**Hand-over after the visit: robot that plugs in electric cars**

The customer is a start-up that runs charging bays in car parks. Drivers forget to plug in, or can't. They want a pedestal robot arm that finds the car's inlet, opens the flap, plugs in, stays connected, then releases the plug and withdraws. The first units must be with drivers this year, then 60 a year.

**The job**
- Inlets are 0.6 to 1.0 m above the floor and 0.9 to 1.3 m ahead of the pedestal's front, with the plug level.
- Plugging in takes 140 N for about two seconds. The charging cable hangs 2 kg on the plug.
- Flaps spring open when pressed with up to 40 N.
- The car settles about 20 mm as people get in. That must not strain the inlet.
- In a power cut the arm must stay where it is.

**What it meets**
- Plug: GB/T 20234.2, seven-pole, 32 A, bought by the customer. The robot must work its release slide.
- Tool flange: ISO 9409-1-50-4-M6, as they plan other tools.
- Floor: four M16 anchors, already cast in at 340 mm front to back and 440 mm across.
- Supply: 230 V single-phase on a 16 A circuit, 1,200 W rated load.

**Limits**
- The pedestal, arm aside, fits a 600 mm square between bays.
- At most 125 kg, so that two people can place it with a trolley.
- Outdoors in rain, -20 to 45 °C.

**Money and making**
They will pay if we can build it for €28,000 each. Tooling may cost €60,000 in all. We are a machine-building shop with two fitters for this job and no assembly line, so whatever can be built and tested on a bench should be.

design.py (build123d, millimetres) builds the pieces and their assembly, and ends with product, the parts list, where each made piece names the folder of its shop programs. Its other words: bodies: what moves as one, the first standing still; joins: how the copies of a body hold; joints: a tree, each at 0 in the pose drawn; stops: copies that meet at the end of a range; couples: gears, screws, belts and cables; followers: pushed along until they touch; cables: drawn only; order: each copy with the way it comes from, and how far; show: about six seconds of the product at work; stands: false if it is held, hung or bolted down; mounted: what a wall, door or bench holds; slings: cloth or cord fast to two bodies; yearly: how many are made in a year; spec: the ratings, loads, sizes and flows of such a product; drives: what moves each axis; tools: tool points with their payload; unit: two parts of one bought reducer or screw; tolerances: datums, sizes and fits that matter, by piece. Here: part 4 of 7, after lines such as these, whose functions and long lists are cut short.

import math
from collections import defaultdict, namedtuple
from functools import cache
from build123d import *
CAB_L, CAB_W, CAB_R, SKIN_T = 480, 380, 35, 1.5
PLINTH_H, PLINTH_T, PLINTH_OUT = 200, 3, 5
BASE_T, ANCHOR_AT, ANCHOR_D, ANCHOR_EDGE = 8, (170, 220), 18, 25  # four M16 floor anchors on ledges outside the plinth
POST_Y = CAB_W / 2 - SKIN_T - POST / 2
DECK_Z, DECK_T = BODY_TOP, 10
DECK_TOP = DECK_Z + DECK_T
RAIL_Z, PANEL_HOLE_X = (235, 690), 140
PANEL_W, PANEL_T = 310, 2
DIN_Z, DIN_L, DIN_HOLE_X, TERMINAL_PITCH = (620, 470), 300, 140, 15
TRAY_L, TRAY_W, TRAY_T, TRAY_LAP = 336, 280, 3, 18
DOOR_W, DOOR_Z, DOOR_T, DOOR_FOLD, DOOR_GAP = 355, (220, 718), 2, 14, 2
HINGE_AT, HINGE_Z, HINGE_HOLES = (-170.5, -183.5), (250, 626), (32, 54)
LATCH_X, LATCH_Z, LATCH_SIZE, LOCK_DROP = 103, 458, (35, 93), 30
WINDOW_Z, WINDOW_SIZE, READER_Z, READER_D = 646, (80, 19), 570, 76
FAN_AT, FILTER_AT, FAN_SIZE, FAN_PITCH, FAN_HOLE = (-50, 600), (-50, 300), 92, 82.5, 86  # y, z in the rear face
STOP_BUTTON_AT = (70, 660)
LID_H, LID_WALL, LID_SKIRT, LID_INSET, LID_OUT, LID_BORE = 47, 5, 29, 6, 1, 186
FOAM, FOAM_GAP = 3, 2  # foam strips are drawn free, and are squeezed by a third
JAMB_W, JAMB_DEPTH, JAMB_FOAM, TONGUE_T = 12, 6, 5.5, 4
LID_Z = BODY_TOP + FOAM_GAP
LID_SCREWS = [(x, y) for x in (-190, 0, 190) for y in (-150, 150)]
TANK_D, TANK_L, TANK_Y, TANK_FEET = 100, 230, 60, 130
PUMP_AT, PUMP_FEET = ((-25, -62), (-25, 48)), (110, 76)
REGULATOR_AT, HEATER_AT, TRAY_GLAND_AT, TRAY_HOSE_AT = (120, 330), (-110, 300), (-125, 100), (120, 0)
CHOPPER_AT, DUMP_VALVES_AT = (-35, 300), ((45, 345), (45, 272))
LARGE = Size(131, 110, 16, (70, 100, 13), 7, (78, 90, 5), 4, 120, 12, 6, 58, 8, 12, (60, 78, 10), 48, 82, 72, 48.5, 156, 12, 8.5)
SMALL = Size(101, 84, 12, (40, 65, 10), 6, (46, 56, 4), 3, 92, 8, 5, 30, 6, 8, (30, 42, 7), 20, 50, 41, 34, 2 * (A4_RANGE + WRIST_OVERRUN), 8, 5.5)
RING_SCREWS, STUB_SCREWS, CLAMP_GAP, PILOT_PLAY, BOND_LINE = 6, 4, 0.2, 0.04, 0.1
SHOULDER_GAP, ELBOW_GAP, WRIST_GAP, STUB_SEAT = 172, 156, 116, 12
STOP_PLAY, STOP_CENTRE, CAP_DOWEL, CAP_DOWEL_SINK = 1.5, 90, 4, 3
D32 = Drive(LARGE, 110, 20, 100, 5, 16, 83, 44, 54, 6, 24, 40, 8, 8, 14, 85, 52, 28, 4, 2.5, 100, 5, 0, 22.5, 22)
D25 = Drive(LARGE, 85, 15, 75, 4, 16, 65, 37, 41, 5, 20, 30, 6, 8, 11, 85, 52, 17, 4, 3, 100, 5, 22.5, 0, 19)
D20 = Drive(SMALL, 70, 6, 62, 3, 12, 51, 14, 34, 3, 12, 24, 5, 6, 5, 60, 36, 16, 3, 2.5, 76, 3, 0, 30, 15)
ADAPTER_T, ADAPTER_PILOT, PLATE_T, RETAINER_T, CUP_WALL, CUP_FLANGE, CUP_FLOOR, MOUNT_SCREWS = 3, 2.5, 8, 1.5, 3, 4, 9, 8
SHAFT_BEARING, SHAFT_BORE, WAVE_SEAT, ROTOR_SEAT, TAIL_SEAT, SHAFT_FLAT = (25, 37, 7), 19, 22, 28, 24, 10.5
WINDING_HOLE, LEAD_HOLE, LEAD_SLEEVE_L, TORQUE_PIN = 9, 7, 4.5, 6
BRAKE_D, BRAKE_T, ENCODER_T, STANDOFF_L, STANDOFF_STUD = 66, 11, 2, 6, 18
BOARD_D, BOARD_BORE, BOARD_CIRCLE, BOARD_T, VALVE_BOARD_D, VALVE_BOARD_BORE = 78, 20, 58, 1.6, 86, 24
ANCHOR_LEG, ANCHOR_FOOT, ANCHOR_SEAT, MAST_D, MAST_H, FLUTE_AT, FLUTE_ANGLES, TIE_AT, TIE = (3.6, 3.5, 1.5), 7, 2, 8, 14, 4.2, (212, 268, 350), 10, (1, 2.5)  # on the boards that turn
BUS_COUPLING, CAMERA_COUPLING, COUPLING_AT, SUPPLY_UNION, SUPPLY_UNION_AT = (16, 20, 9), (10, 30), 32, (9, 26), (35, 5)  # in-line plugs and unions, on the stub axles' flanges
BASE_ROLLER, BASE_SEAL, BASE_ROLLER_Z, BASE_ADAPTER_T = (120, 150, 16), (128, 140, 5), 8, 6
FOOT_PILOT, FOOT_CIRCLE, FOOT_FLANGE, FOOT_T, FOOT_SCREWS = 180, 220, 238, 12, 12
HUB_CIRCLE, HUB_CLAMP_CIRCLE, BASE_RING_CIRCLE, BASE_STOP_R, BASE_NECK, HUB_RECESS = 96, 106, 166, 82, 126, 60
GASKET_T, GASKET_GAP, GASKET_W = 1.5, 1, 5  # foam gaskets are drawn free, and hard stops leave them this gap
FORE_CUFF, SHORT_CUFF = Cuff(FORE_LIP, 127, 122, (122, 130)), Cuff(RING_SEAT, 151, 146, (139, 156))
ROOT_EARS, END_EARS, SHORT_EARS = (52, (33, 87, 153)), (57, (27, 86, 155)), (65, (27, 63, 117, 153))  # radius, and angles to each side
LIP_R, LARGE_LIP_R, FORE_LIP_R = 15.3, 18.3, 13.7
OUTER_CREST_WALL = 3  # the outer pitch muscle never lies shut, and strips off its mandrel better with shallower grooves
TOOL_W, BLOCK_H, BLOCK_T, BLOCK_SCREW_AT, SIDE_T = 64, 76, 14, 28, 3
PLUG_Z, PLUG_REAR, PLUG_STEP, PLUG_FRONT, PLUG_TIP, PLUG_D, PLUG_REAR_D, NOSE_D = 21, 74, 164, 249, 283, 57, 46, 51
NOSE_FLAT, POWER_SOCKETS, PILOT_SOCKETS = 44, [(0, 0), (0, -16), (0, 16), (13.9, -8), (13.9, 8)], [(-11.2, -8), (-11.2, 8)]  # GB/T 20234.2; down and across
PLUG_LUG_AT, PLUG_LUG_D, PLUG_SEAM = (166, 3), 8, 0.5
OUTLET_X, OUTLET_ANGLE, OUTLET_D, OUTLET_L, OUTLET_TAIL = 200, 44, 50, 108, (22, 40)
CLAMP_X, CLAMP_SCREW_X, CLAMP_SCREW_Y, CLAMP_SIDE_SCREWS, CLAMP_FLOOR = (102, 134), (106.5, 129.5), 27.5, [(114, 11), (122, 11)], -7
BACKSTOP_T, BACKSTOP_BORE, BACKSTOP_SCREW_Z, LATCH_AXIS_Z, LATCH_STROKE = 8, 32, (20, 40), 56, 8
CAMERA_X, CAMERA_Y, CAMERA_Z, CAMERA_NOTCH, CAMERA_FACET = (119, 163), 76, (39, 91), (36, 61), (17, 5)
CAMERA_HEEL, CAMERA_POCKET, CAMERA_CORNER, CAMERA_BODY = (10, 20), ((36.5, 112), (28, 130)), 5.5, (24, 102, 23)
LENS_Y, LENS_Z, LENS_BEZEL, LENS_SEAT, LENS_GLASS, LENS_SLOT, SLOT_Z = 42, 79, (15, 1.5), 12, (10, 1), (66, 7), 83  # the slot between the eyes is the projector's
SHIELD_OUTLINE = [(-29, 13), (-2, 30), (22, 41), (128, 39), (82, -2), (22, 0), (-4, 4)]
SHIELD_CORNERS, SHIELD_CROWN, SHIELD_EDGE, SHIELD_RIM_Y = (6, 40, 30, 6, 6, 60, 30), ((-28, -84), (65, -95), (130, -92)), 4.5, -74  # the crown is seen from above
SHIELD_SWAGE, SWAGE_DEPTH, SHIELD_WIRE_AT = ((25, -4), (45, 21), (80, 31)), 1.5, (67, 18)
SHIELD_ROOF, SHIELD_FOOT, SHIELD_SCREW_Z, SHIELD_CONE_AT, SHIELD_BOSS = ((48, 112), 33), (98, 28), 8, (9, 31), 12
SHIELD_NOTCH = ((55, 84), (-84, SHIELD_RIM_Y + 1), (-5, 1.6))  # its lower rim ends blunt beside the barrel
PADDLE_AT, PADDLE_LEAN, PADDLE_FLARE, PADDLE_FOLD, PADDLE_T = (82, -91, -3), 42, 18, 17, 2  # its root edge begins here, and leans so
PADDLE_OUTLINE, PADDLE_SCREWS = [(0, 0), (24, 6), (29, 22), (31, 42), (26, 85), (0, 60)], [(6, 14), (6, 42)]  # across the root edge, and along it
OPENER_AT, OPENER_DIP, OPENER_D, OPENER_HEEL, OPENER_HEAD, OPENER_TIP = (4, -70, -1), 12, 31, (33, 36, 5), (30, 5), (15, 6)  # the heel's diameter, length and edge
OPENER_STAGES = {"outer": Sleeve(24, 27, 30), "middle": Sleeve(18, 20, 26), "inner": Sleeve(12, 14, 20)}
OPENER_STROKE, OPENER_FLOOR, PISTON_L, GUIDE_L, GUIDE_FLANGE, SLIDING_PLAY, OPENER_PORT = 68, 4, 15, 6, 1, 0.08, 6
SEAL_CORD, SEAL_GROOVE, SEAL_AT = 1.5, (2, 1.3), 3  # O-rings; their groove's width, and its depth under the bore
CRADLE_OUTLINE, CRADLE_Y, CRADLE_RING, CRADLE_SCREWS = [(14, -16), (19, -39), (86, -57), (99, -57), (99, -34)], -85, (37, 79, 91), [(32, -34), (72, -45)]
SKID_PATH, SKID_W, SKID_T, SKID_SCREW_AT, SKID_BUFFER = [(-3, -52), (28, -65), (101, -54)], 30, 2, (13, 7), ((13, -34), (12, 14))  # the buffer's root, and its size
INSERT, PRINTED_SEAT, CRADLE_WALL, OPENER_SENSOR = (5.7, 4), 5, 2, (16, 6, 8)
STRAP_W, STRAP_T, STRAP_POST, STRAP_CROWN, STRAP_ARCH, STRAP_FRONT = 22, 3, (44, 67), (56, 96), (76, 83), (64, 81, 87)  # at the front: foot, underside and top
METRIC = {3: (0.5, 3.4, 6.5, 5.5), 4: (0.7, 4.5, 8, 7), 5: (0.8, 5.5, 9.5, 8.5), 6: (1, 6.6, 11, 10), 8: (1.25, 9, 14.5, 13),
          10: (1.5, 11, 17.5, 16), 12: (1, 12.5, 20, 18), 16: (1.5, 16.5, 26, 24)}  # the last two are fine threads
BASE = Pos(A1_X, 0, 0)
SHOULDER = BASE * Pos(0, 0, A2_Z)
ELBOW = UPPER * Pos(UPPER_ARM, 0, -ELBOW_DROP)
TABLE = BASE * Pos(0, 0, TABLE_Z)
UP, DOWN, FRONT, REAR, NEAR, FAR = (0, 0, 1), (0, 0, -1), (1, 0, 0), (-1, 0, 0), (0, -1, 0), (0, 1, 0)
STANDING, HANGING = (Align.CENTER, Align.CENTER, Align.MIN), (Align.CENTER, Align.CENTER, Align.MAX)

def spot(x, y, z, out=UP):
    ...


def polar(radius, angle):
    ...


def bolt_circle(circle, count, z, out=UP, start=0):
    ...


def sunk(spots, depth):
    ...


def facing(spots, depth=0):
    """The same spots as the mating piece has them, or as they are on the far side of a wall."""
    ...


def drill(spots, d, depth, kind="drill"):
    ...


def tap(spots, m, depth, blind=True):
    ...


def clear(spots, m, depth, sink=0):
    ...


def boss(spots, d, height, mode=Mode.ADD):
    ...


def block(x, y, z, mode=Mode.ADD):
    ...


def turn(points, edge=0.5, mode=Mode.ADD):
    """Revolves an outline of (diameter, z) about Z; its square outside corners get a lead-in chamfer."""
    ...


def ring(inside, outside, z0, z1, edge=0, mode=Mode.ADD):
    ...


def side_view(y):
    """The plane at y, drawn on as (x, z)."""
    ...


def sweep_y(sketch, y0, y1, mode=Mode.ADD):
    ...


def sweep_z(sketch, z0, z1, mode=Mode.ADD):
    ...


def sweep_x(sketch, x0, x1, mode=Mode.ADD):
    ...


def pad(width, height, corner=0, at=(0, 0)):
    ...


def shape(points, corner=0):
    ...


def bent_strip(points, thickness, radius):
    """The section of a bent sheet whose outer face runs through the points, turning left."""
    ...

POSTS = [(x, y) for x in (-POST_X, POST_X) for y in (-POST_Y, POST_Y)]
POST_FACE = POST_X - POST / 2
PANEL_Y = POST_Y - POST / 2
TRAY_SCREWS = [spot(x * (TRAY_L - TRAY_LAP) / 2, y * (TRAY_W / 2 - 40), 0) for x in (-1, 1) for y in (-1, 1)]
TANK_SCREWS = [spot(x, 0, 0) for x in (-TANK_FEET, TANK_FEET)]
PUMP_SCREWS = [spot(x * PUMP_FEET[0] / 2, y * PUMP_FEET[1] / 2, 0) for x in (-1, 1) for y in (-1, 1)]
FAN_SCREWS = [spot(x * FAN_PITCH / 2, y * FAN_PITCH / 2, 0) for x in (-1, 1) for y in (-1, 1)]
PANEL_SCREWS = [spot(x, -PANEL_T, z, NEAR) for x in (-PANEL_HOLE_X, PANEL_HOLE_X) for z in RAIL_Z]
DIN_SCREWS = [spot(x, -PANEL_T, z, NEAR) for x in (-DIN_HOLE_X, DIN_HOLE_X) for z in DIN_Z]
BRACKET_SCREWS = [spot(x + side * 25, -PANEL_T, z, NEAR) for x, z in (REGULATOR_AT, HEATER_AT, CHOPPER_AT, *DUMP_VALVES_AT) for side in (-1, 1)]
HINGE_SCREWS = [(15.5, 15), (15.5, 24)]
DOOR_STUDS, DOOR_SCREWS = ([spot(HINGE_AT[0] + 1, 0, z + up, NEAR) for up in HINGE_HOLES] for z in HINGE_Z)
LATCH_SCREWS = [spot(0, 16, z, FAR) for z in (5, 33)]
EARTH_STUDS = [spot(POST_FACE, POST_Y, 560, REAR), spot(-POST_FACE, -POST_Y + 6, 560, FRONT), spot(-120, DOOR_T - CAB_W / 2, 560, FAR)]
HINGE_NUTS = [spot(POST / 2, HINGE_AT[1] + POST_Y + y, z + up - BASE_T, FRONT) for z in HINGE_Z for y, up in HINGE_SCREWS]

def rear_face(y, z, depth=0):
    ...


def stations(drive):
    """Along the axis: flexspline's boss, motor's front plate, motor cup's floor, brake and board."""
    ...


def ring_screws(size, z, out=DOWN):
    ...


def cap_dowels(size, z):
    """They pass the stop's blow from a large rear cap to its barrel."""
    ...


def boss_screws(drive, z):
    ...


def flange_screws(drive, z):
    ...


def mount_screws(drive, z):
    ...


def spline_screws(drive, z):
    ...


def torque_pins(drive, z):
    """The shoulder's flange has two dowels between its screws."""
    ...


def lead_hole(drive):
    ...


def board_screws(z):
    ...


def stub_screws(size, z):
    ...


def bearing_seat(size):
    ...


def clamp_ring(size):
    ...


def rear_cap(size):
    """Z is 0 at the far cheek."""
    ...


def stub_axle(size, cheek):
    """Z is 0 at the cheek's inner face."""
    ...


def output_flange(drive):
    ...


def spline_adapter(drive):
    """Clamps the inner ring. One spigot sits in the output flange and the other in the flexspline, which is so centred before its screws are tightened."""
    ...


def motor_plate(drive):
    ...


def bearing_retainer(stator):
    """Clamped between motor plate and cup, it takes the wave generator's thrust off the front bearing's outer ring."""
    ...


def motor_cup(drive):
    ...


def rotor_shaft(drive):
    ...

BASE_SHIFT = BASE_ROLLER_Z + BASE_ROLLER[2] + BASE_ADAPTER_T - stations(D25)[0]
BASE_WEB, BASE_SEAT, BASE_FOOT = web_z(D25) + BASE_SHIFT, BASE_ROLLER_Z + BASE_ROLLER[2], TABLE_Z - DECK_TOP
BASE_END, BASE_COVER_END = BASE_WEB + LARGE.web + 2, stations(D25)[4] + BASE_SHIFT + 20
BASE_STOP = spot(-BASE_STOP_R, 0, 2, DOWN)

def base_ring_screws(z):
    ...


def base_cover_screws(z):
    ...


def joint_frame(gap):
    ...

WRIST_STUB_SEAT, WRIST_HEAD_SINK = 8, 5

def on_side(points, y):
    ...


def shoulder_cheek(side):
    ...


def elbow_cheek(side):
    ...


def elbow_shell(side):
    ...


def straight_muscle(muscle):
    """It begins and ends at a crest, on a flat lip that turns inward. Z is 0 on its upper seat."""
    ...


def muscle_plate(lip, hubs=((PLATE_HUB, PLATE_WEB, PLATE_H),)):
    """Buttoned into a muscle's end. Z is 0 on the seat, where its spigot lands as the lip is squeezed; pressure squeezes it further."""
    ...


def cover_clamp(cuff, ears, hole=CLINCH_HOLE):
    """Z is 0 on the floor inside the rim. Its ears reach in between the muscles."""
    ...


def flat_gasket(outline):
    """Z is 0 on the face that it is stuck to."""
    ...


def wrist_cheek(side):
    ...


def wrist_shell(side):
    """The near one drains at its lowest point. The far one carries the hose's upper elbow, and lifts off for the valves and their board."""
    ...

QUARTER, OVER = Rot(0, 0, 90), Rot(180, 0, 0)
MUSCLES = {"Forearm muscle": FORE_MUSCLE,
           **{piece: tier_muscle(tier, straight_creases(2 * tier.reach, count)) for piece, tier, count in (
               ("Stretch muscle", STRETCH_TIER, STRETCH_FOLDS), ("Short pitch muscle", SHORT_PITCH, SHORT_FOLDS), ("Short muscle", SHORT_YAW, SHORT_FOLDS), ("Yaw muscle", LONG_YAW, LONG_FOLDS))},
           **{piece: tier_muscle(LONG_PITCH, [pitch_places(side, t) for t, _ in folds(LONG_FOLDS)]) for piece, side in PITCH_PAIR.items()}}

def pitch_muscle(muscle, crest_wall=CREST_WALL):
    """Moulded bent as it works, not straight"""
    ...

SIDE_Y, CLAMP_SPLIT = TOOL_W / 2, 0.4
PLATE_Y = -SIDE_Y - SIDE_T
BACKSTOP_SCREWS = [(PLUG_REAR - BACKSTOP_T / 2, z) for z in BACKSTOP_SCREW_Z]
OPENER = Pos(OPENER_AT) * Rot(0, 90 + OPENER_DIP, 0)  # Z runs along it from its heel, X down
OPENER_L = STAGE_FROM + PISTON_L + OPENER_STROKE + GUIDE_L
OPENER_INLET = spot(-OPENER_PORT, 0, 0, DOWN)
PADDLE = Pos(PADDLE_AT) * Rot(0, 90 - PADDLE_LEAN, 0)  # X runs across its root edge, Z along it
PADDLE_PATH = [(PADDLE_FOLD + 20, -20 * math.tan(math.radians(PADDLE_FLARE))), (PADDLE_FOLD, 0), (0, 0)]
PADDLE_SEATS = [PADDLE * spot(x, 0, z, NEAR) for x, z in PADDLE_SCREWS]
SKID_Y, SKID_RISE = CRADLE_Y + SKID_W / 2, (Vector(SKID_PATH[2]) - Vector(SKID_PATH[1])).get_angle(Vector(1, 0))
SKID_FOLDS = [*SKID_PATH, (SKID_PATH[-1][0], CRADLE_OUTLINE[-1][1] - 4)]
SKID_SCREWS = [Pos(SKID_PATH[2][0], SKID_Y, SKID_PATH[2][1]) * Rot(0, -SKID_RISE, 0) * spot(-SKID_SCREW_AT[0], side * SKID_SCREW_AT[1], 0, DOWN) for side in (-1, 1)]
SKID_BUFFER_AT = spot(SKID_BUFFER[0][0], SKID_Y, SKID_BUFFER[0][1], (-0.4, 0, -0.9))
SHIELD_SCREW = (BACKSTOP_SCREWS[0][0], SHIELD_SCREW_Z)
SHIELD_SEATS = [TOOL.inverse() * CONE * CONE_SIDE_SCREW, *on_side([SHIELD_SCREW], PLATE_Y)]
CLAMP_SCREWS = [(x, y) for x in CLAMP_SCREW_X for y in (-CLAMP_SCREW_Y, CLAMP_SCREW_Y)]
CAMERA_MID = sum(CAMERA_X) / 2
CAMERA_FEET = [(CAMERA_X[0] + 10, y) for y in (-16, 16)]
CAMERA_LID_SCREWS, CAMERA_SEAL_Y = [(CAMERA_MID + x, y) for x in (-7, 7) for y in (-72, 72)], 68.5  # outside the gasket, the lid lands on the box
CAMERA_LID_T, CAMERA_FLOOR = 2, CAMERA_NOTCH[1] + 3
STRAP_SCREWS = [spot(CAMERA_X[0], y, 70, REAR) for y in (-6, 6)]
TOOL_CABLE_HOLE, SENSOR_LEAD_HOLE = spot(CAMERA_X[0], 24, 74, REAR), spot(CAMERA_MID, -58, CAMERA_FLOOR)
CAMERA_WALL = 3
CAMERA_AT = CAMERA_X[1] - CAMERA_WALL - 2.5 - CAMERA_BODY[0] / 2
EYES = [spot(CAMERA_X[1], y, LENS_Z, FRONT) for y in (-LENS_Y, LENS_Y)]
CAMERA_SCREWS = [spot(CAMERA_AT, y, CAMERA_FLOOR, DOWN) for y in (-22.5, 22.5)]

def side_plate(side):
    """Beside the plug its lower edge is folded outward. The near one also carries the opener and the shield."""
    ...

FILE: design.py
@cache
def make_backstop():
    """Takes the plugging force, and carries the latch cylinder."""
    with BuildPart() as stop:
        sweep_x(pad(TOOL_W, 67, 3, (0, 33.5)), PLUG_REAR - BACKSTOP_T, PLUG_REAR)
        drill([spot(PLUG_REAR, 0, PLUG_Z, FRONT)], BACKSTOP_BORE, BACKSTOP_T)
        tap([spot(PLUG_REAR, 0, LATCH_AXIS_Z, FRONT)], 12, BACKSTOP_T, False)
        for y in (-SIDE_Y, SIDE_Y):
            tap(on_side(BACKSTOP_SCREWS, y), 4, 9)
        tap(on_side([SHIELD_SCREW], -SIDE_Y), 4, 10)
    return stop.part


def clamp_half(z0, z1):
    block(CLAMP_X, (-SIDE_Y + 0.5 * (z0 > PLUG_Z), SIDE_Y - 0.5 * (z0 > PLUG_Z)), (z0, z1))
    drill([spot(CLAMP_X[1], 0, PLUG_Z, FRONT)], PLUG_REAR_D, CLAMP_X[1] - CLAMP_X[0])


@cache
def make_lower_clamp():
    with BuildPart() as clamp:
        clamp_half(CLAMP_FLOOR, PLUG_Z - CLAMP_SPLIT)
        tap([spot(x, y, PLUG_Z - CLAMP_SPLIT) for x, y in CLAMP_SCREWS], 3, 12)
        for y in (-SIDE_Y, SIDE_Y):
            tap(on_side(CLAMP_SIDE_SCREWS, y), 4, 6.5)
    return clamp.part


@cache
def make_upper_clamp():
    with BuildPart() as clamp:
        clamp_half(PLUG_Z + CLAMP_SPLIT, CAMERA_NOTCH[1])
        clear([spot(x, y, CAMERA_NOTCH[1]) for x, y in CLAMP_SCREWS], 3, CAMERA_NOTCH[1] - PLUG_Z, 20)
        tap([spot(x, y, CAMERA_NOTCH[1]) for x, y in CAMERA_FEET], 4, 9)
    return clamp.part


def camera_plan():
    (rear, front), (facet_x, facet_y), (heel_x, heel_y) = CAMERA_X, CAMERA_FACET, CAMERA_HEEL
    half = [(front, CAMERA_Y - facet_y), (front - facet_x, CAMERA_Y), (rear + heel_x, CAMERA_Y), (rear, CAMERA_Y - heel_y)]
    return shape(half + [(x, -y) for x, y in half[::-1]], 1)


def camera_pocket():
    front, ((long, narrow), (short, wide)) = CAMERA_X[1] - CAMERA_WALL, CAMERA_POCKET
    half = [(front, wide / 2), (front - short, wide / 2), (front - long, narrow / 2)]
    return shape(half + [(x, -y) for x, y in half[::-1]], CAMERA_CORNER)


def leg_pocket(side):
    with BuildSketch() as plan:
        add(camera_plan() & pad(CAMERA_Y, CAMERA_Y, 0, (CAMERA_MID, side * (CAMERA_NOTCH[0] + CAMERA_Y / 2))))
        offset(amount=-CAMERA_WALL - CAMERA_CORNER)
        offset(amount=CAMERA_CORNER)
    return plan.sketch


def make_camera_gasket():
    return flat_gasket((camera_plan() & pad(2 * CAMERA_Y, 2 * CAMERA_SEAL_Y - 0.4, 0, (CAMERA_MID, 0))) - camera_pocket())


@cache
def make_camera_box():
    top = CAMERA_Z[1] - CAMERA_LID_T
    with BuildPart() as box:
        sweep_z(camera_plan(), CAMERA_Z[0], top)
        block(CAMERA_X, (-CAMERA_NOTCH[0], CAMERA_NOTCH[0]), (CAMERA_Z[0], CAMERA_NOTCH[1]), Mode.SUBTRACT)
        block(CAMERA_X, (-CAMERA_SEAL_Y, CAMERA_SEAL_Y), (top - GASKET_GAP, top), Mode.SUBTRACT)
        sweep_z(camera_pocket(), top, CAMERA_FLOOR, Mode.SUBTRACT)
        sweep_x(pad(LENS_SLOT[0] - 6, LENS_SLOT[1] - 2.6, 2, (0, SLOT_Z)), CAMERA_X[1], CAMERA_X[1] - 5, Mode.SUBTRACT)
        sweep_x(pad(*LENS_SLOT, 3, (0, SLOT_Z)), CAMERA_X[1], CAMERA_X[1] - 1.2, Mode.SUBTRACT)
        drill(EYES, LENS_SEAT, CAMERA_WALL)
        for side in (-1, 1):
            sweep_z(leg_pocket(side), CAMERA_Z[0], CAMERA_NOTCH[1], Mode.SUBTRACT)
        clear([spot(x, y, CAMERA_FLOOR) for x, y in CAMERA_FEET], 4, 3)
        clear(facing(CAMERA_SCREWS), 3, 3)
        drill([SENSOR_LEAD_HOLE], LEAD_HOLE, 3)
        tap([spot(x, y, top) for x, y in CAMERA_LID_SCREWS], 3, 8)
        tap(STRAP_SCREWS, 3, 4.5, False)
        drill([TOOL_CABLE_HOLE], LEAD_HOLE, 4.5)
    return box.part


@cache
def make_camera_lid():
    with BuildPart() as lid:
        sweep_z(camera_plan(), 0, CAMERA_LID_T)
        clear([spot(x, y, CAMERA_LID_T) for x, y in CAMERA_LID_SCREWS], 3, CAMERA_LID_T)
    return lid.part


@cache
def make_cable_guard():
    """An arch from the camera box back over the latch cylinder."""
    (rear, low), (foot, under, top), front = STRAP_POST, STRAP_FRONT, CAMERA_X[0]
    with BuildSketch() as arch:
        with BuildLine():
            Polyline((front - STRAP_T, under), (front - STRAP_T, foot), (front, foot), (front, top))
            crown = Spline((front, top), STRAP_CROWN, tangents=((-1, 0.12), (-1, 0)))
            shoulder = TangentArc(STRAP_CROWN, (rear, STRAP_CROWN[1] - 5), tangent=crown % 1)
            Polyline(shoulder @ 1, STRAP_POST, (rear + STRAP_T, low))
            TangentArc(STRAP_ARCH, (rear + STRAP_T, low), tangent=(-1, 0))
            TangentArc(STRAP_ARCH, (front - STRAP_T, under), tangent=(1, 0))
        make_face()
    with BuildPart() as guard:
        sweep_y(arch.sketch, -STRAP_W / 2, STRAP_W / 2)
        clear(facing(STRAP_SCREWS), 3, STRAP_T)
    return guard.part


@cache
def make_lens_bezel():
    """Z is 0 on the camera box."""
    (d, high), (glass, glass_t), spigot = LENS_BEZEL, LENS_GLASS, LENS_SEAT - BOND_LINE
    with BuildPart() as bezel:
        turn([(glass - 2, -CAMERA_WALL), (spigot, -CAMERA_WALL), (spigot, 0), (d, 0), (d, high), (glass + BOND_LINE, high), (glass + BOND_LINE, 0), (glass - 2, 0)], 0.4)
    return bezel.part


def under_crown(depth):
    """All that lies deeper than this under the shield's crowned face, as seen from above."""
    (rear, _), _, (front, _) = crown = [(x, y + depth) for x, y in SHIELD_CROWN]
    with BuildSketch() as plan:
        with BuildLine():
            ThreePointArc(*crown)
            Polyline(crown[-1], (front, 0), (rear, 0), crown[0])
        make_face()
    return plan.sketch


def shield_body(wall):
    with BuildSketch() as outline:
        add(shape(SHIELD_OUTLINE))
        for corner, radius in zip(SHIELD_OUTLINE, SHIELD_CORNERS):
            fillet(outline.vertices().sort_by_distance(corner)[0], radius)
        if wall:
            offset(amount=-wall)
    with BuildPart() as body:
        sweep_y(outline.sketch, -120, PLATE_Y - 3 + wall)
        sweep_z(under_crown(1.5 * wall), -50, 50, Mode.INTERSECT)
        fillet([e for e in body.edges() if e.bounding_box().max.Y < SHIELD_RIM_Y], SHIELD_EDGE - wall)
    return body.part


@cache
def make_shield():
    """A crowned hood over the opener and its tube. Its roof reaches in to the side plate, and a ledge at its nose carries the paddle."""
    ((rear, front), eaves), (start, _, end), (across, first), (_, last) = SHIELD_ROOF, SHIELD_SWAGE, *PADDLE_SCREWS
    with BuildSketch() as panel:
        with BuildLine():
            ThreePointArc(*SHIELD_SWAGE)
            Polyline(end, (front - 4, end[1]), (front - 43, start[1]), start)
        make_face()
    with BuildPart() as swage:
        sweep_y(panel.sketch, -120, SHIELD_RIM_Y)
        sweep_z(under_crown(SWAGE_DEPTH), -50, 50, Mode.SUBTRACT)
    with BuildPart() as posts:
        boss(SHIELD_SEATS, SHIELD_BOSS, 70)
        boss(on_side([SHIELD_FOOT], PLATE_Y), SHIELD_BOSS - 4, 70)
        sweep_z(under_crown(2.5), -50, 50, Mode.INTERSECT)
    with BuildPart() as shield:
        add(shield_body(0))
        add(shield_body(2), mode=Mode.SUBTRACT)
        sweep_y(pad(400, 200) - pad(front - rear, 20, 0, ((rear + front) / 2, eaves + 10)), SHIELD_RIM_Y, 0, Mode.SUBTRACT)
        add(swage.part, mode=Mode.SUBTRACT)
        add(posts.part)
        extrude(PADDLE * (side_view(0) * pad(2 * across + 2, last - first + 2 * across, 3, (across - 1, (first + last) / 2))), INSERT[0] + 2, dir=FAR)
        boss([OPENER * Pos(0, 0, -14)], OPENER_HEEL[0] + 1.5, OPENER_L, Mode.SUBTRACT)
        block(*SHIELD_NOTCH, Mode.SUBTRACT)
        clear(sunk(SHIELD_SEATS, -70), 4, 70, 70 - PRINTED_SEAT)
        drill(PADDLE_SEATS, INSERT[1], INSERT[0] + 2)
        drill(on_side([SHIELD_WIRE_AT], -100), 4, 12)
    return shield.part

@cache
def make_flap_paddle():
    """Its flared leaf fends the open flap off the opener's head and the camera's lead. Y is 0 on the shield's ledge."""
    leaf = Pos(PADDLE_FOLD, 0, 0) * Rot(0, 0, -PADDLE_FLARE) * Pos(-PADDLE_FOLD, 0, 0)
    mitre = Plane((PADDLE_FOLD, 0, 0), z_dir=(*polar(1, -PADDLE_FLARE / 2), 0))
    with BuildPart() as blank:
        sweep_y(shape(PADDLE_OUTLINE, 4), -10, 10)
    outline = [blank.part.split(mitre, Keep.BOTTOM), (leaf * blank.part).split(mitre, Keep.TOP)]
    with BuildPart() as paddle:
        add(outline)
        sweep_z(bent_strip(PADDLE_PATH, PADDLE_T, PADDLE_T), -10, 100, Mode.INTERSECT)
        clear(on_side(PADDLE_SCREWS, -PADDLE_T), 3, PADDLE_T)
    return paddle.part


@cache
def make_skid():
    """A loop of strip under the opener. Knocked from below, its tail lands on a rubber buffer."""
    with BuildPart() as skid:
        sweep_y(bent_strip(SKID_FOLDS, SKID_T, SKID_T), CRADLE_Y, CRADLE_Y + SKID_W)
        clear(SKID_SCREWS, 3, SKID_T)
    return skid.part


@cache
def make_opener_cradle():
    """A rail under the opener's barrel, which is bonded in its trough and its ring."""
    d, rear, front = CRADLE_RING
    with BuildPart() as hollow:  # open toward the side plate
        sweep_y(offset(shape(CRADLE_OUTLINE), -CRADLE_WALL, mode=Mode.PRIVATE), CRADLE_Y + CRADLE_WALL, PLATE_Y)
        boss([OPENER], OPENER_HEEL[0] + 2 * CRADLE_WALL, 2 * OPENER_L, Mode.SUBTRACT)
        boss(on_side(CRADLE_SCREWS, PLATE_Y), METRIC[4][2] + 3 * CRADLE_WALL, PLATE_Y - CRADLE_Y, Mode.SUBTRACT)
        block((CRADLE_OUTLINE[2][0] - 4, 2 * OPENER_L), (CRADLE_Y, PLATE_Y), (-100, 0), Mode.SUBTRACT)
        boss(facing([SKID_BUFFER_AT]), SKID_BUFFER[1][0] + 1, 10, Mode.SUBTRACT)
    with BuildPart() as cradle:
        sweep_y(shape(CRADLE_OUTLINE, 2), CRADLE_Y, PLATE_Y)
        split(bisect_by=Plane(SKID_SCREWS[0]).offset(-SKID_T), keep=Keep.BOTTOM)
        chamfer(cradle.edges().filter_by(Axis.Y).sort_by_distance((SKID_PATH[2][0], SKID_Y, SKID_PATH[2][1]))[0], SKID_T)
        boss([OPENER * Pos(0, 0, rear)], d, front - rear)
        with Locations(OPENER * Pos(0, 0, rear)):
            Box(OPENER_D, PLATE_Y - OPENER_AT[1], front - rear, align=(Align.CENTER, Align.MIN, Align.MIN))
        boss(facing([SKID_BUFFER_AT]), SKID_BUFFER[1][0], 9)
        boss([SKID_BUFFER_AT], SKID_BUFFER[1][0] + 2, 10, Mode.SUBTRACT)
        boss([OPENER], OPENER_D + 2 * BOND_LINE, 2 * OPENER_L, Mode.SUBTRACT)
        boss([OPENER], OPENER_HEEL[0] + 2 * BOND_LINE, OPENER_HEEL[1], Mode.SUBTRACT)
        clear(on_side(CRADLE_SCREWS, CRADLE_Y), 4, PLATE_Y - CRADLE_Y, PLATE_Y - CRADLE_Y - PRINTED_SEAT)
        add(hollow.part, mode=Mode.SUBTRACT)
        drill([*sunk(SKID_SCREWS, SKID_T), SKID_BUFFER_AT], INSERT[1], INSERT[0] + 1.5)
    return cradle.part


# The flap opener is a telescope of three pistons. Air at its heel runs them out until each lands on its bush, and vacuum draws them back onto the bushes' flanges.

@cache
def make_opener_barrel():
    (heel, step, edge), bore = OPENER_HEEL, OPENER_STAGES["outer"].piston
    with BuildPart() as barrel:
        turn([(0, 0), (heel, 0), (heel, step), (OPENER_D, step), (OPENER_D, OPENER_L), (bore, OPENER_L), (bore, OPENER_FLOOR), (0, OPENER_FLOOR)], 0)
        fillet(barrel.edges().sort_by(Axis.Z)[0], edge)
        chamfer(barrel.edges().group_by(Axis.Z)[-1], 0.5)
        tap([OPENER_INLET], 3, OPENER_FLOOR, False)
    return barrel.part


def seal_groove(stage):
    """Its diameter and its two ends."""
    return OPENER_STAGES[stage].piston - 2 * SEAL_GROOVE[1], SEAL_AT, SEAL_AT + SEAL_GROOVE[0]


@cache
def opener_stage(stage, bore=0):
    """Z is 0 behind its piston. The innermost is a solid rod, tapped for the head."""
    shank, piston = OPENER_STAGES[stage].shank - SLIDING_PLAY, OPENER_STAGES[stage].piston - SLIDING_PLAY
    shoulder = PISTON_L + list(OPENER_STAGES).index(stage) * GUIDE_FLANGE
    length = shoulder + OPENER_STROKE + GUIDE_L + GUIDE_FLANGE
    floor, *ends = seal_groove(stage)
    with BuildPart() as sleeve:
        turn([(bore, 0), (piston, 0), (piston, shoulder), (shank, shoulder), (shank, length), (bore, length)], 0.3)
        ring(floor, piston + 1, *ends, mode=Mode.SUBTRACT)
        if not bore:
            tap([spot(0, 0, length)], 5, 10)
    return sleeve.part


@cache
def make_opener_head():
    d, thick = OPENER_HEAD
    with BuildPart() as head:
        ring(METRIC[5][1], d, 0, thick, 0.8)
    return head.part


# Bought parts of the tool

PLUG_LUGS = [spot(PLUG_Z - PLUG_LUG_AT[1], side * SIDE_Y, PLUG_LUG_AT[0], (0, side, 0)) for side in (-1, 1)]  # they keep the plug from turning in its clamp


@cache
def make_charging_plug():
    """Z runs along the plug, X down."""
    outlet, floor = Pos(0, 0, OUTLET_X) * Rot(0, 180 - OUTLET_ANGLE, 0), PLUG_FRONT + 6
    with BuildSketch() as nose:
        Circle(NOSE_D / 2)
        with Locations((NOSE_D / 2 - NOSE_FLAT, 0)):
            Rectangle(NOSE_D, NOSE_D, align=(Align.MAX, Align.CENTER), mode=Mode.SUBTRACT)
    with BuildSketch() as room:
        add(nose.sketch)
        offset(amount=-2)
    with BuildPart() as plug:
        turn([(0, PLUG_REAR), (PLUG_REAR_D, PLUG_REAR), (PLUG_REAR_D, PLUG_STEP), (PLUG_D, PLUG_STEP + 4), (PLUG_D, PLUG_FRONT), (0, PLUG_FRONT)], 0.7)
        sweep_z(nose.sketch, PLUG_FRONT, PLUG_TIP)
        sweep_z(room.sketch, floor, PLUG_TIP, Mode.SUBTRACT)
        for sockets, d in ((POWER_SOCKETS, 6), (PILOT_SOCKETS, 3)):
            boss([spot(x, y, floor) for x, y in sockets], d + 5, PLUG_TIP - floor - 2)
            drill([spot(x, y, PLUG_TIP - 2) for x, y in sockets], d + 0.2, 24)
        for side in (-1, 1):  # the seam between the shell's halves
            block((-PLUG_SEAM / 2, PLUG_SEAM / 2), (side * (PLUG_D / 2 - PLUG_SEAM), side * PLUG_D), (PLUG_STEP, PLUG_FRONT), Mode.SUBTRACT)
        boss(facing(PLUG_LUGS), PLUG_LUG_D, SIDE_Y - 10)
        boss([outlet * Pos(0, 0, 4)], OUTLET_D, OUTLET_L - 4)
        boss([outlet], OUTLET_TAIL[0] + 8, OUTLET_L + 5)
        boss([outlet], OUTLET_TAIL[0], OUTLET_L + OUTLET_TAIL[1])
        block((-PLUG_REAR_D / 2 - 1, -PLUG_REAR_D / 2 + 4), (-5.1, 5.1), (PLUG_REAR + 11, PLUG_REAR + 17 + LATCH_STROKE), Mode.SUBTRACT)
        drill(PLUG_LUGS, 3, 7)
    return plug.part


@cache
def make_plug_release():
    with BuildPart() as slider:
        block((-PLUG_REAR_D / 2 + 4, PLUG_Z - LATCH_AXIS_Z - 4), (-5, 5), (PLUG_REAR + 11, PLUG_REAR + 17))
    return slider.part


@cache
def make_latch_cylinder():
    """Z is 0 at the shoulder of its M12 nose."""
    with BuildPart() as cylinder:
        turn([(0, -26), (16, -26), (16, 0), (12, 0), (12, BACKSTOP_T), (5.1, BACKSTOP_T), (5.1, -20), (0, -20)])
    return cylinder.part


@cache
def make_latch_pusher():
    with BuildPart() as pusher:
        turn([(0, -20), (5, -20), (5, BACKSTOP_T + 3), (9, BACKSTOP_T + 3), (9, BACKSTOP_T + 11), (0, BACKSTOP_T + 11)])
    return pusher.part


@cache
def opener_bush(stage):
    """Z is 0 under its flange."""
    shank, piston, flange = OPENER_STAGES[stage]
    with BuildPart() as bush:
        turn([(shank, -GUIDE_L), (piston - PILOT_PLAY, -GUIDE_L), (piston - PILOT_PLAY, 0), (flange, 0), (flange, GUIDE_FLANGE), (shank, GUIDE_FLANGE)], 0)
    return bush.part


@cache
def piston_seal(stage):
    floor, start, end = seal_groove(stage)
    with BuildPart() as seal:
        with Locations((0, 0, (start + end) / 2)):
            Torus((floor + SEAL_CORD) / 2, SEAL_CORD / 2)
    return seal.part


def make_opener_sensor():
    """It looks sideways at the head's rim, and tells that the opener is home. Z is 0 on the cradle."""
    length, thick, high = OPENER_SENSOR
    with BuildPart() as sensor:
        sweep_z(pad(high, thick, 0.5), 0, length)
    return sensor.part


@cache
def rubber_buffer(d, length, m, stud):
    with BuildPart() as buffer:
        Cylinder(d / 2, length, align=STANDING)
        fillet(buffer.edges().sort_by(Axis.Z)[-1], 4)
        boss([spot(0, 0, 0, DOWN)], m, stud)
    return buffer.part


@cache
def make_depth_camera():
    with BuildPart() as camera:
        sweep_z(pad(*CAMERA_BODY[:2], 4, (CAMERA_AT, 0)), CAMERA_FLOOR, CAMERA_FLOOR + CAMERA_BODY[2])
        drill(CAMERA_SCREWS, 3, 4)
        boss(sunk(EYES, CAMERA_WALL + 2.5), 9, 2)
    return camera.part


@cache
def make_camera_window():
    with BuildPart() as pane:
        sweep_x(pad(LENS_SLOT[0] - 0.6, LENS_SLOT[1] - 0.6, 3, (0, SLOT_Z)), CAMERA_X[1] - 1.2, CAMERA_X[1] - 0.2)
    return pane.part


# The pieces of each family

def make_near_shoulder_cheek():
    return shoulder_cheek(-1)


def make_far_shoulder_cheek():
    return shoulder_cheek(1)


def make_near_elbow_cheek():
    return elbow_cheek(-1)


def make_far_elbow_cheek():
    return elbow_cheek(1)


def make_near_wrist_cheek():
    return wrist_cheek(-1)


def make_far_wrist_cheek():
    return wrist_cheek(1)


def make_near_side_plate():
    return side_plate(-1)


def make_far_side_plate():
    return side_plate(1)


def make_opener_outer_stage():
    return opener_stage("outer", OPENER_STAGES["middle"].piston)


def make_opener_middle_stage():
    return opener_stage("middle", OPENER_STAGES["inner"].piston)


def make_opener_inner_stage():
    return opener_stage("inner")


def make_near_wrist_shell():
    return wrist_shell(-1)


def make_far_wrist_shell():
    return wrist_shell(1)


def make_near_elbow_shell():
    return elbow_shell(-1)


def make_far_elbow_shell():
    return elbow_shell(1)


@cache
def make_stretch_muscle():
    return straight_muscle(MUSCLES["Stretch muscle"])


@cache
def make_short_pitch_muscle():
    return straight_muscle(MUSCLES["Short pitch muscle"])


@cache
def make_short_muscle():
    return straight_muscle(MUSCLES["Short muscle"])


@cache
def make_yaw_muscle():
    return straight_muscle(MUSCLES["Yaw muscle"])


def make_root_cover_clamp():
    return cover_clamp(FORE_CUFF, ROOT_EARS)


def make_end_cover_clamp():
    return cover_clamp(FORE_CUFF, END_EARS)


def make_upper_cover_clamp():
    return cover_clamp(SHORT_CUFF, SHORT_EARS, METRIC[3][1])


def make_lower_cover_clamp():
    return cover_clamp(SHORT_CUFF, SHORT_EARS)


def make_muscle_plate():
    return muscle_plate(LIP_R)


def make_large_muscle_plate():
    return muscle_plate(LARGE_LIP_R)


@cache
def make_inner_pitch_muscle():
    return pitch_muscle(MUSCLES["Inner pitch muscle"])


@cache
def make_outer_pitch_muscle():
    return pitch_muscle(MUSCLES["Outer pitch muscle"], OUTER_CREST_WALL)


def make_large_stub_axle():
    return stub_axle(LARGE, STUB_SEAT)


def make_small_stub_axle():
    return stub_axle(SMALL, WRIST_STUB_SEAT)


def make_motor_cup_size_32():
    return motor_cup(D32)


def make_motor_plate_size_32():
    return motor_plate(D32)


def make_rotor_shaft_size_32():
    return rotor_shaft(D32)


def make_output_flange_size_32():
    return output_flange(D32)


def make_spline_adapter_size_32():
    return spline_adapter(D32)


def make_motor_cup_size_25():
    return motor_cup(D25)


def make_motor_plate_size_25():
    return motor_plate(D25)


def make_rotor_shaft_size_25():
    return rotor_shaft(D25)


def make_output_flange_size_25():
    return output_flange(D25)


def make_spline_adapter_size_25():
    return spline_adapter(D25)


def make_motor_cup_size_20():
    return motor_cup(D20)


def make_motor_plate_size_20():
    return motor_plate(D20)


def make_rotor_shaft_size_20():
    return rotor_shaft(D20)


def make_output_flange_size_20():
    return output_flange(D20)


def make_spline_adapter_size_20():
    return spline_adapter(D20)


def make_large_bearing_seat():
    return bearing_seat(LARGE)


def make_large_clamp_ring():
    return clamp_ring(LARGE)


def make_large_rear_cap():
    return rear_cap(LARGE)


def make_large_bearing_retainer():
    return bearing_retainer(D25.stator)


def make_small_bearing_retainer():
    return bearing_retainer(D20.stator)


def make_small_bearing_seat():
    return bearing_seat(SMALL)


def make_small_clamp_ring():
    return clamp_ring(SMALL)


def make_small_rear_cap():
    return rear_cap(SMALL)


# Where each copy stands, which body carries it, and the order in which it goes in

PLACES, BODIES, JOINS, CORDS, ORDER = defaultdict(list), defaultdict(list), [], [], [[]]


def point(frame, *local):
    return [round(v, 3) for v in (frame * Pos(*local)).position]


def way(frame, local=UP):
    return [round(v, 5) for v in (frame * Pos(local)).position - frame.position]


def copies(piece, places, body):
    names = []
    for at in places if isinstance(places, list) else [places]:
        PLACES[piece].append(at)
        names.append(f"{piece}-{len(PLACES[piece])}")
    BODIES[body] += names
    return names


def step(names, source=None, travel=300, **how):
    ORDER[-1].append({"put": names, **({"from": list(source), "travel": travel} if source else {}), **how})
    return names


def put(piece, places, body, source=None, travel=300, **how):
    return step(copies(piece, places, body), source, travel, **how)


def insert(piece, places, body, travel=300, then=()):
    """Pieces that each go in along their own Z; then: the rest of the way out."""
    by_way = defaultdict(list)
    for at in places:
        by_way[tuple(way(at))] += copies(piece, at, body)
    for source, names in by_way.items():
        step(names, path=[[travel * v for v in source], *map(list, then)]) if then else step(names, source, travel)
    return [name for names in by_way.values() for name in names]


def screws(m, length, frame, spots, body, sink=0, kind="Screw", then=()):
    return insert(f"{kind} M{m}x{length}", [frame * s for s in sunk(spots, sink)], body, length + 6, then)


def dowels(d, length, frame, spots, body, into):
    join(insert(f"Dowel {d}x{length}", [frame * s for s in sunk(spots, length)], body, length + 2), into, "press")


def pull_dowels(d, length, frame, spots, body, into):
    join(insert(f"Pull dowel {d}x{length}", [frame * s for s in sunk(spots, length)], body, length + 2), into, "press")


def rivet_nuts(m, frame, spots, body, into):
    join(insert(f"Rivet nut M{m}", [frame * s for s in spots], body, 20), into, "crimp")


def join(these, those, how):
    JOINS.extend([a, b, how] for a in these for b in those)


def aside():
    ORDER.append([])


def bring(group, source=None, travel=300, **how):
    steps = ORDER.pop()
    ORDER[-1].append({"group": group, "steps": steps})
    step(["@" + group], source, travel, **how)


def bearing(kind, at, inner_body, outer_body, source):
    inner, outer = copies(f"{kind} inner ring", at, inner_body), copies(f"{kind} outer ring", at, outer_body)
    step(inner + outer, source)
    return inner, outer


def through_door(*moves):
    return {"path": [list(m) for m in moves] + [[0, -480, 0]]}


JAMB = Pos(POST_FACE, JAMB_DEPTH - CAB_W / 2, 0)


def build_cabinet():
    body, origin = "cabinet", Location()
    base = put("Base plate", origin, body)
    posts = put("Hinge post", Pos(*POSTS[0], BASE_T), body, UP) + put("Post", [Pos(*at, BASE_T) for at in POSTS[1:]], body, UP)
    join(posts, base, "weld")
    top = put("Plinth top", Pos(0, 0, PLINTH_H - PLINTH_T), body, UP, 600)
    join(posts, top, "weld")
    rivet_nuts(4, Pos(*POSTS[0], BASE_T), HINGE_NUTS, body, posts[:1])
    rivet_nuts(5, Pos(0, 0, PLINTH_H), TRAY_SCREWS, body, top)
    halves = put("Plinth half", Pos(0, 0, BASE_T), body, FRONT) + put("Plinth half", Pos(0, 0, BASE_T) * Rot(0, 0, 180), body, REAR)
    join(halves, base + top, "weld")
    rails = put("Cross rail", [Pos(-POST_FACE, POST_Y, z) * Rot(0, 90, 0) for z in RAIL_Z], body, FAR)
    join(rails, [posts[1], posts[3]], "weld")
    for rail, z in zip(rails, RAIL_Z):
        rivet_nuts(5, origin, [spot(x, PANEL_Y, z, NEAR) for x in (-PANEL_HOLE_X, PANEL_HOLE_X)], body, [rail])
    join(put("Strike", JAMB, body, NEAR), [posts[2]], "weld")
    for at, post in zip(EARTH_STUDS, (posts[3], posts[0])):
        join(insert("Earth stud", [at], body, 20), [post], "weld")
    join(put("Deck", Pos(0, 0, DECK_Z), body, UP), posts, "weld")
    front, rear = put("Front skin", origin, body, FRONT), put("Rear skin", origin, body, REAR, 480)
    join(front, posts[2:] + top, "weld")
    join(rear, posts[:2] + top, "weld")
    join(put("Sill", Pos(0, -CAB_W / 2, PLINTH_H), body, NEAR), top, "weld")

    for piece, backer, z in (("Sensor window", "Presence sensor", WINDOW_Z), ("Reader disc", "Card reader", READER_Z)):
        at = Plane((CAB_L / 2 - SKIN_T, 0, z), x_dir=FAR, z_dir=FRONT).location
        pane = put(piece, at, body, **through_door((-170, 0, 0)))
        join(pane, front + put(backer, at * Pos(0, 0, -2), body, **through_door((-170, 0, 0))), "glue")
    for piece, at, length in (("Fan", FAN_AT, 16), ("Air filter", FILTER_AT, 16)):
        put(piece, rear_face(*at, SKIN_T), body, **through_door((170, 0, 0)))
        put("Louvre", rear_face(*at), body, REAR)
        screws(4, length, rear_face(*at), FAN_SCREWS, body, -4)
    put("Stop button", rear_face(*STOP_BUTTON_AT), body, REAR)
    put("Button nut", rear_face(*STOP_BUTTON_AT, SKIN_T + 5), body, **through_door((170, 0, 0)))
    for y in (TANK_Y, -TANK_Y):
        put("Reservoir", Pos(0, y, BASE_T), body, **through_door((0, 0, 230)))
        screws(6, 10, Pos(0, y, BASE_T + 3), TANK_SCREWS, body)

    aside()
    panel = Pos(0, PANEL_Y, 0)
    rivet_nuts(4, panel, DIN_SCREWS + BRACKET_SCREWS, body, put("Mounting plate", panel, body))
    din = put("DIN rail", [panel * Pos(0, -PANEL_T, z) for z in DIN_Z], body, NEAR)
    screws(4, 10, panel, DIN_SCREWS, body, -1)
    for rail, z, row in zip(din, DIN_Z, RAIL_DEVICES):
        x = 14 - DIN_L / 2
        for piece, (width, _, _) in row.items():
            for _ in range(2 if piece == "Contactor" else 1):
                join(put(piece, panel * Pos(x, -PANEL_T, z), body, NEAR), [rail], "snap")
                x += width + (0.5 if z == DIN_Z[0] else 8)
    for piece, (x, z) in (("Filter regulator", REGULATOR_AT), ("Heater", HEATER_AT), ("Brake chopper", CHOPPER_AT), *(("Dump valve", at) for at in DUMP_VALVES_AT)):
        put(piece, panel * Pos(x, -PANEL_T, z), body, NEAR)
    screws(4, 12, panel, BRACKET_SCREWS, body, -2)
    bring("electrics", NEAR, 480)
    screws(5, 16, panel, PANEL_SCREWS, body)

    aside()
    tray = Pos(0, 0, PLINTH_H)
    sheet = put("Pump tray", tray, body)
    for piece, at in zip(("Compressor", "Vacuum pump"), PUMP_AT):
        rivet_nuts(5, tray * Pos(*at, TRAY_T), PUMP_SCREWS, body, sheet)
        put(piece, tray * Pos(*at, TRAY_T), body, UP)
        screws(5, 16, tray * Pos(*at, TRAY_T + 4), PUMP_SCREWS, body)
    join(put("Tray grommet", [tray * Pos(*at) for at in (TRAY_GLAND_AT, TRAY_HOSE_AT)], body, UP), sheet, "press")
    bring("pumps", **through_door((0, 0, 30)))
    for corner in TRAY_SCREWS:
        screws(5, 16, tray, [corner], body, -TRAY_T, then=[(0, 0, 140), (0, -480, 0)])


def build_door():
    """The door is fitted while the deck is still open from above."""
    face, hinges = Pos(0, -CAB_W / 2, 0), [Pos(*HINGE_AT, z) for z in HINGE_Z]
    for at in hinges:
        step(copies("Hinge bracket", at, "cabinet") + copies("Hinge leaf", at, "door"), **through_door((30, 0, 0)))
        screws(4, 12, at, [spot(3 - POST_FACE - HINGE_AT[0], y, z, FRONT) for y, z in HINGE_SCREWS], "cabinet", then=[(30, 0, 0), (0, -100, 0)])
    join(put("Jamb seal", JAMB, "cabinet", NEAR), ["Strike-1"], "glue")
    for z, onto in ((DOOR_Z[0] - DOOR_GAP, "Sill-1"), (DECK_Z - FOAM, "Deck-1")):
        join(put("Door edge seal", face * Pos(0, DOOR_FOLD - 3, z), "cabinet", NEAR), [onto], "glue")
    latch = face * Pos(LATCH_X, 0, LATCH_Z)
    lock = latch * Pos(0, 0, -LOCK_DROP)
    aside()
    door = put("Door", face, "door")
    join(insert("Earth stud", EARTH_STUDS[2:], "door"), door, "weld")
    join(put("Flush stud", [face * s for s in facing(DOOR_STUDS)], "door", NEAR), door, "press")
    join(put("Hinge seal", face, "door", FAR), door, "glue")
    step(copies("Latch housing", latch, "door") + copies("Lock barrel", lock, "lock"), NEAR)
    put("Latch bracket", latch, "door", FAR)
    screws(4, 8, latch, LATCH_SCREWS, "door", -2)
    bring("door", NEAR)
    screws(3, 8, face, DOOR_SCREWS, "door", kind="Button screw")
    insert("Nut M3", [face * s for s in facing(DOOR_STUDS + DOOR_SCREWS, DOOR_T + 2)], "door", 80, then=[(0, 0, 600)])
    put("Lock tongue", lock, "lock", path=[[0, 170, 0], [0, 0, 400]])
    screws(4, 8, lock, [spot(0, 16 + TONGUE_T, 0, FAR)], "lock", kind="Button screw", then=[(0, 150, 0), (0, 0, 400)])


def build_motor(axis, drive, at, body):
    """From the gear's side: cup, stator, shaft, front plate, wave generator and circular spline; then, from behind, brake, encoder and board."""
    rotor_body, size, front, back = f"{axis} rotor", DRIVE_NAMES[drive], way(at, DOWN), way(at)
    _, plate, floor, brake, board = stations(drive)
    aside()
    cup = put(f"Motor cup {size}", at, body)
    join(insert("Winding sleeve", [at * lead_hole(drive) * Pos(0, 0, -LEAD_SLEEVE_L - 0.2)], body), cup, "glue")
    bring(f"{axis} cup", front)
    put("Wave spring", at * Pos(0, 0, floor + SHAFT_BEARING[2]), body, front)
    rear_bearing = bearing("Shaft bearing", at * Pos(0, 0, floor), rotor_body, body, front)
    join(put(f"Stator {size}", at, body, front), cup, "glue")
    aside()
    shaft = put(f"Rotor shaft {size}", at, rotor_body)
    join(put(f"Rotor {size}", at, rotor_body, back), shaft, "glue")
    if axis != "A1":
        join(put("Shaft plug", at * Pos(0, 0, plate - drive.wave_w), rotor_body, front), shaft, "press")
    bring(rotor_body, front)
    put(f"{'Large' if drive.size is LARGE else 'Small'} bearing retainer", at * Pos(0, 0, plate + PLATE_T), body, front)
    front_bearing = bearing("Shaft bearing", at * Pos(0, 0, plate + PLATE_T - SHAFT_BEARING[2]), rotor_body, body, front)
    join(rear_bearing[0] + front_bearing[0], shaft, "press")
    join(front_bearing[1], put(f"Motor plate {size}", at, body, front), "press")
    wave = put(f"{axis} wave generator", at, rotor_body, front)
    join(wave, shaft, "glue")
    put(f"{axis} circular spline", at, body, front)
    if drive is D32:
        screws(5, 45, at, spline_screws(drive, plate - drive.spline_w), body)
    else:
        screws(drive.spline_screw, 25 if drive is D25 else 12, at, spline_screws(drive, plate - drive.spline_w), body)
        screws(drive.mount_screw, 25 if drive is D25 else 20, at, mount_screws(drive, plate - 2), body)
    for unit, z in ((f"{axis} brake", brake), ("Motor encoder", brake + BRAKE_T)):
        disc = copies(f"{unit} disc", at * Pos(0, 0, z), rotor_body)
        step(copies(f"{unit} body", at * Pos(0, 0, z), body) + disc, back)
        join(disc, shaft, "glue")
    insert("Board standoff", [at * s for s in board_screws(board - STANDOFF_L)], body, 30)
    put("Driver board", at * Pos(0, 0, board), body, back)
    heads = board_screws(board + BOARD_T)
    screws(3, 6, at, heads if axis == "A1" else heads[:1], body)
    if axis != "A1":
        anchor = put("Lead anchor", at * Pos(0, 0, board + BOARD_T), body, back)
        screws(3, 8, at, heads[1:], body, -ANCHOR_SEAT, "Button screw")
        join(put("Cable tie", at * Pos(0, 0, board + BOARD_T + TIE_AT), body, in_place="tied"), anchor, "tie")

def build_base_joint():
    at = TABLE * Rot(180, 0, 0)
    motor = at * Pos(0, 0, BASE_SHIFT)
    aside()
    put("Base housing", at, "cabinet")
    build_motor("A1", D25, motor, "cabinet")
    aside()
    hub = put("Base hub", at, "turret")
    inner, _ = bearing("Base crossed roller", at * Pos(0, 0, BASE_ROLLER_Z), "turret", "cabinet", DOWN)
    join(inner, hub, "press")
    put("Base adapter", at, "turret", DOWN)
    screws(4, 12, at, bolt_circle(HUB_CLAMP_CIRCLE, 4, BASE_SEAT + BASE_ADAPTER_T - 1), "turret")
    put("A1 flexspline", motor, "turret", DOWN)
    screws(6, 25, motor, boss_screws(D25, stations(D25)[0] + D25.boss_t), "turret")
    tube = put("Cable tube", at, "turret", UP)
    join(tube, hub, "glue")
    join(put("Tube seal", motor * Pos(0, 0, stations(D25)[1] - 1 - D25.wave_w), "turret", DOWN), tube, "press")
    bring("base output", UP)
    clamp = put("Base clamp ring", at, "cabinet", UP)
    screws(4, 12, at, base_ring_screws(2), "cabinet", 3.6)
    join(put("Base seal", at * Pos(0, 0, 2.5), "cabinet", UP), clamp, "press")
    insert(f"Stop pin M{SMALL.stop}", [at * BASE_STOP], "cabinet", 20)
    floor = at * Pos(0, 0, BASE_COVER_END - 2.5)
    join(put("Base encoder ring", floor * Pos(0, 0, -4), "turret", DOWN), tube, "glue")
    aside()
    cover = put("Base cover", at, "cabinet")
    join(put("Base encoder head", floor * Rot(0, 0, 180) * Pos(14.5, 0, 0), "cabinet", UP), cover, "glue")
    bring("base cover", DOWN)
    screws(4, 12, at, base_cover_screws(BASE_END + 4), "cabinet")
    bring("base joint", UP)
    screws(8, 20, at, bolt_circle(FOOT_CIRCLE, FOOT_SCREWS, BASE_FOOT - FOOT_T, DOWN, 15), "cabinet")
    insert("Lid pillar", [Pos(x, y, DECK_TOP) for x, y in LID_SCREWS], "cabinet")
    lid_at, heads = Pos(0, 0, LID_Z), [spot(x, y, LID_H) for x, y in LID_SCREWS]
    join(put("Neck seal", BASE * lid_at * Pos(0, 0, LID_H - LID_WALL), "cabinet", UP), clamp, "glue")
    aside()
    lid = put("Lid", lid_at, "cabinet")
    join(put("Rim seal", lid_at, "cabinet", DOWN), lid, "glue")
    bring("lid", UP)
    insert("Sealing washer", [lid_at * s for s in heads], "cabinet")
    screws(5, 12, lid_at, heads, "cabinet", -1, kind="Button screw")


# On the far cheeks' inner faces, with X toward where the arm's lines come from
SHOULDER_AXLE = SHOULDER * joint_frame(SHOULDER_GAP) * Pos(0, 0, SHOULDER_GAP) * Rot(0, 0, 90)
ELBOW_AXLE = ELBOW * joint_frame(ELBOW_GAP) * Pos(0, 0, ELBOW_GAP) * Rot(0, 0, -90)
# For bus, camera, air and vacuum, on a large stub axle's flange between its screws: piece, place, length, and the height of its axis
COUPLINGS = [("Bus coupling", (0, -COUPLING_AT), BUS_COUPLING[1], 5.5), ("Camera coupling", (0, COUPLING_AT), CAMERA_COUPLING[1], 6),
             *(("Supply union", (SUPPLY_UNION_AT[0], side * SUPPLY_UNION_AT[1]), SUPPLY_UNION[1], 5.5) for side in (-1, 1))]


def build_pitch_joint(axis, barrel, drive, gap, cheek, fork, fork_body, link, body, stops, source):
    """The barrel is built and wired on the bench, dropped between the cheeks, and fixed through them.

    The flexspline is clocked to 0.02 on its bearing before its screws are tightened, and the bearing seat's screws are
    tightened crosswise while the motor turns slowly, so that the mesh centres the seat in what play its fit leaves.
    The bus leads are soldered to the board and tied to their anchor, and the camera's cable and both air tubes are laid
    past the board, before the rear cap goes on. The tails lie coiled in the far bearing's bore, are drawn out through the
    stub axle, and are plugged outside the cheek.
    """
    size, number = drive.size, DRIVE_NAMES[drive]
    kind = "Large" if size is LARGE else "Small"
    at, fixed = link * joint_frame(gap), fork * joint_frame(gap)
    front, back, far_end = way(at, DOWN), way(at), Pos(0, 0, gap)
    aside()
    put(barrel, at, body)
    build_motor(axis, drive, at, body)
    aside()
    flange = put(f"Output flange {number}", fixed, fork_body)
    inner, outer = bearing(f"{kind} crossed roller", at * Pos(0, 0, size.roller_z), fork_body, body, back)
    join(inner, flange, "press")
    put(f"Spline adapter {number}", fixed, fork_body, back)
    put(f"{axis} flexspline", fixed, fork_body, back)
    screws(drive.boss_screw, {8: 25, 6: 20, 5: 16}[drive.boss_screw], fixed, boss_screws(drive, stations(drive)[0] + drive.boss_t), fork_body)
    put(f"{kind} bearing seat", at, body, back)
    bring(f"{axis} output", front)
    clamp = put(f"{kind} clamp ring", at, body, front)
    screws(size.screw, 4 * size.screw + 4, at, ring_screws(size, 1), body, size.screw - 0.4)
    join(put(f"{kind} seal", at * Pos(0, 0, 1.5), body, front), clamp, "press")
    floor = -size.far[2] - 2.5
    aside()
    cap = put(f"{kind} rear cap", at * far_end, body)
    _, outer = bearing(f"{kind} far bearing", at * far_end * Pos(0, 0, floor + 1.5), fork_body, body, back)
    join(outer, cap, "glue")
    join(put(f"{kind} encoder head", at * far_end * Rot(0, 0, 180) * Pos(size.far[0] / 2 - 0.5, 0, floor), body, front), cap, "glue")
    if drive is D32:
        on_board = at * Pos(0, 0, stations(drive)[4] + BOARD_T)
        join(bridge := put("Heat bridge", on_board, body, front), cap, "glue")
        join(put("Gap pad", on_board, body, front), bridge, "glue")
    bring(f"{axis} rear cap", back)
    dowels(CAP_DOWEL, 20, at * far_end, cap_dowels(size, -1 - CAP_DOWEL_SINK), body, cap)
    screws(size.screw, 2 * size.screw + 4, at * far_end, ring_screws(size, -1, UP), body, size.ring - 5)
    bring(f"{axis} barrel", source)

    sink = WRIST_HEAD_SINK if size is SMALL else 0
    pull_dowels(size.pin, {16: 40, 12: 36, 14: 32}[cheek], fixed, [spot(0, 0, -cheek, DOWN)], fork_body, flange)
    pull_dowels(TORQUE_PIN, 30, fixed, torque_pins(drive, -cheek), fork_body, flange)
    screws(size.flange_screw, {16: 30, 12: 25, 14: 20}[cheek], fixed, flange_screws(drive, -cheek), fork_body, sink)
    aside()
    stub = put(f"{kind} stub axle", fixed * far_end, fork_body)
    join(put(f"{kind} encoder ring", fixed * far_end * Pos(0, 0, floor - 4), fork_body, front), stub, "glue")
    if size is SMALL:
        join(put("Axle sleeve", fixed * far_end * Pos(0, 0, floor - 4), fork_body, front), stub, "glue")
    bring(f"{axis} stub axle", back)
    screws(size.screw, 2 * size.screw + 4, fixed * far_end, stub_screws(size, (WRIST_STUB_SEAT if size is SMALL else STUB_SEAT) + 3), fork_body)
    put(f"Stop pin M{size.stop}", [fork * s for s in stops], fork_body, back, 40)
    if size is LARGE:
        for piece, place, *_ in COUPLINGS:
            join(put(piece, (SHOULDER_AXLE if drive is D32 else ELBOW_AXLE) * Pos(*place, STUB_SEAT + 3) * QUARTER, fork_body, back, 40), stub, "glue")
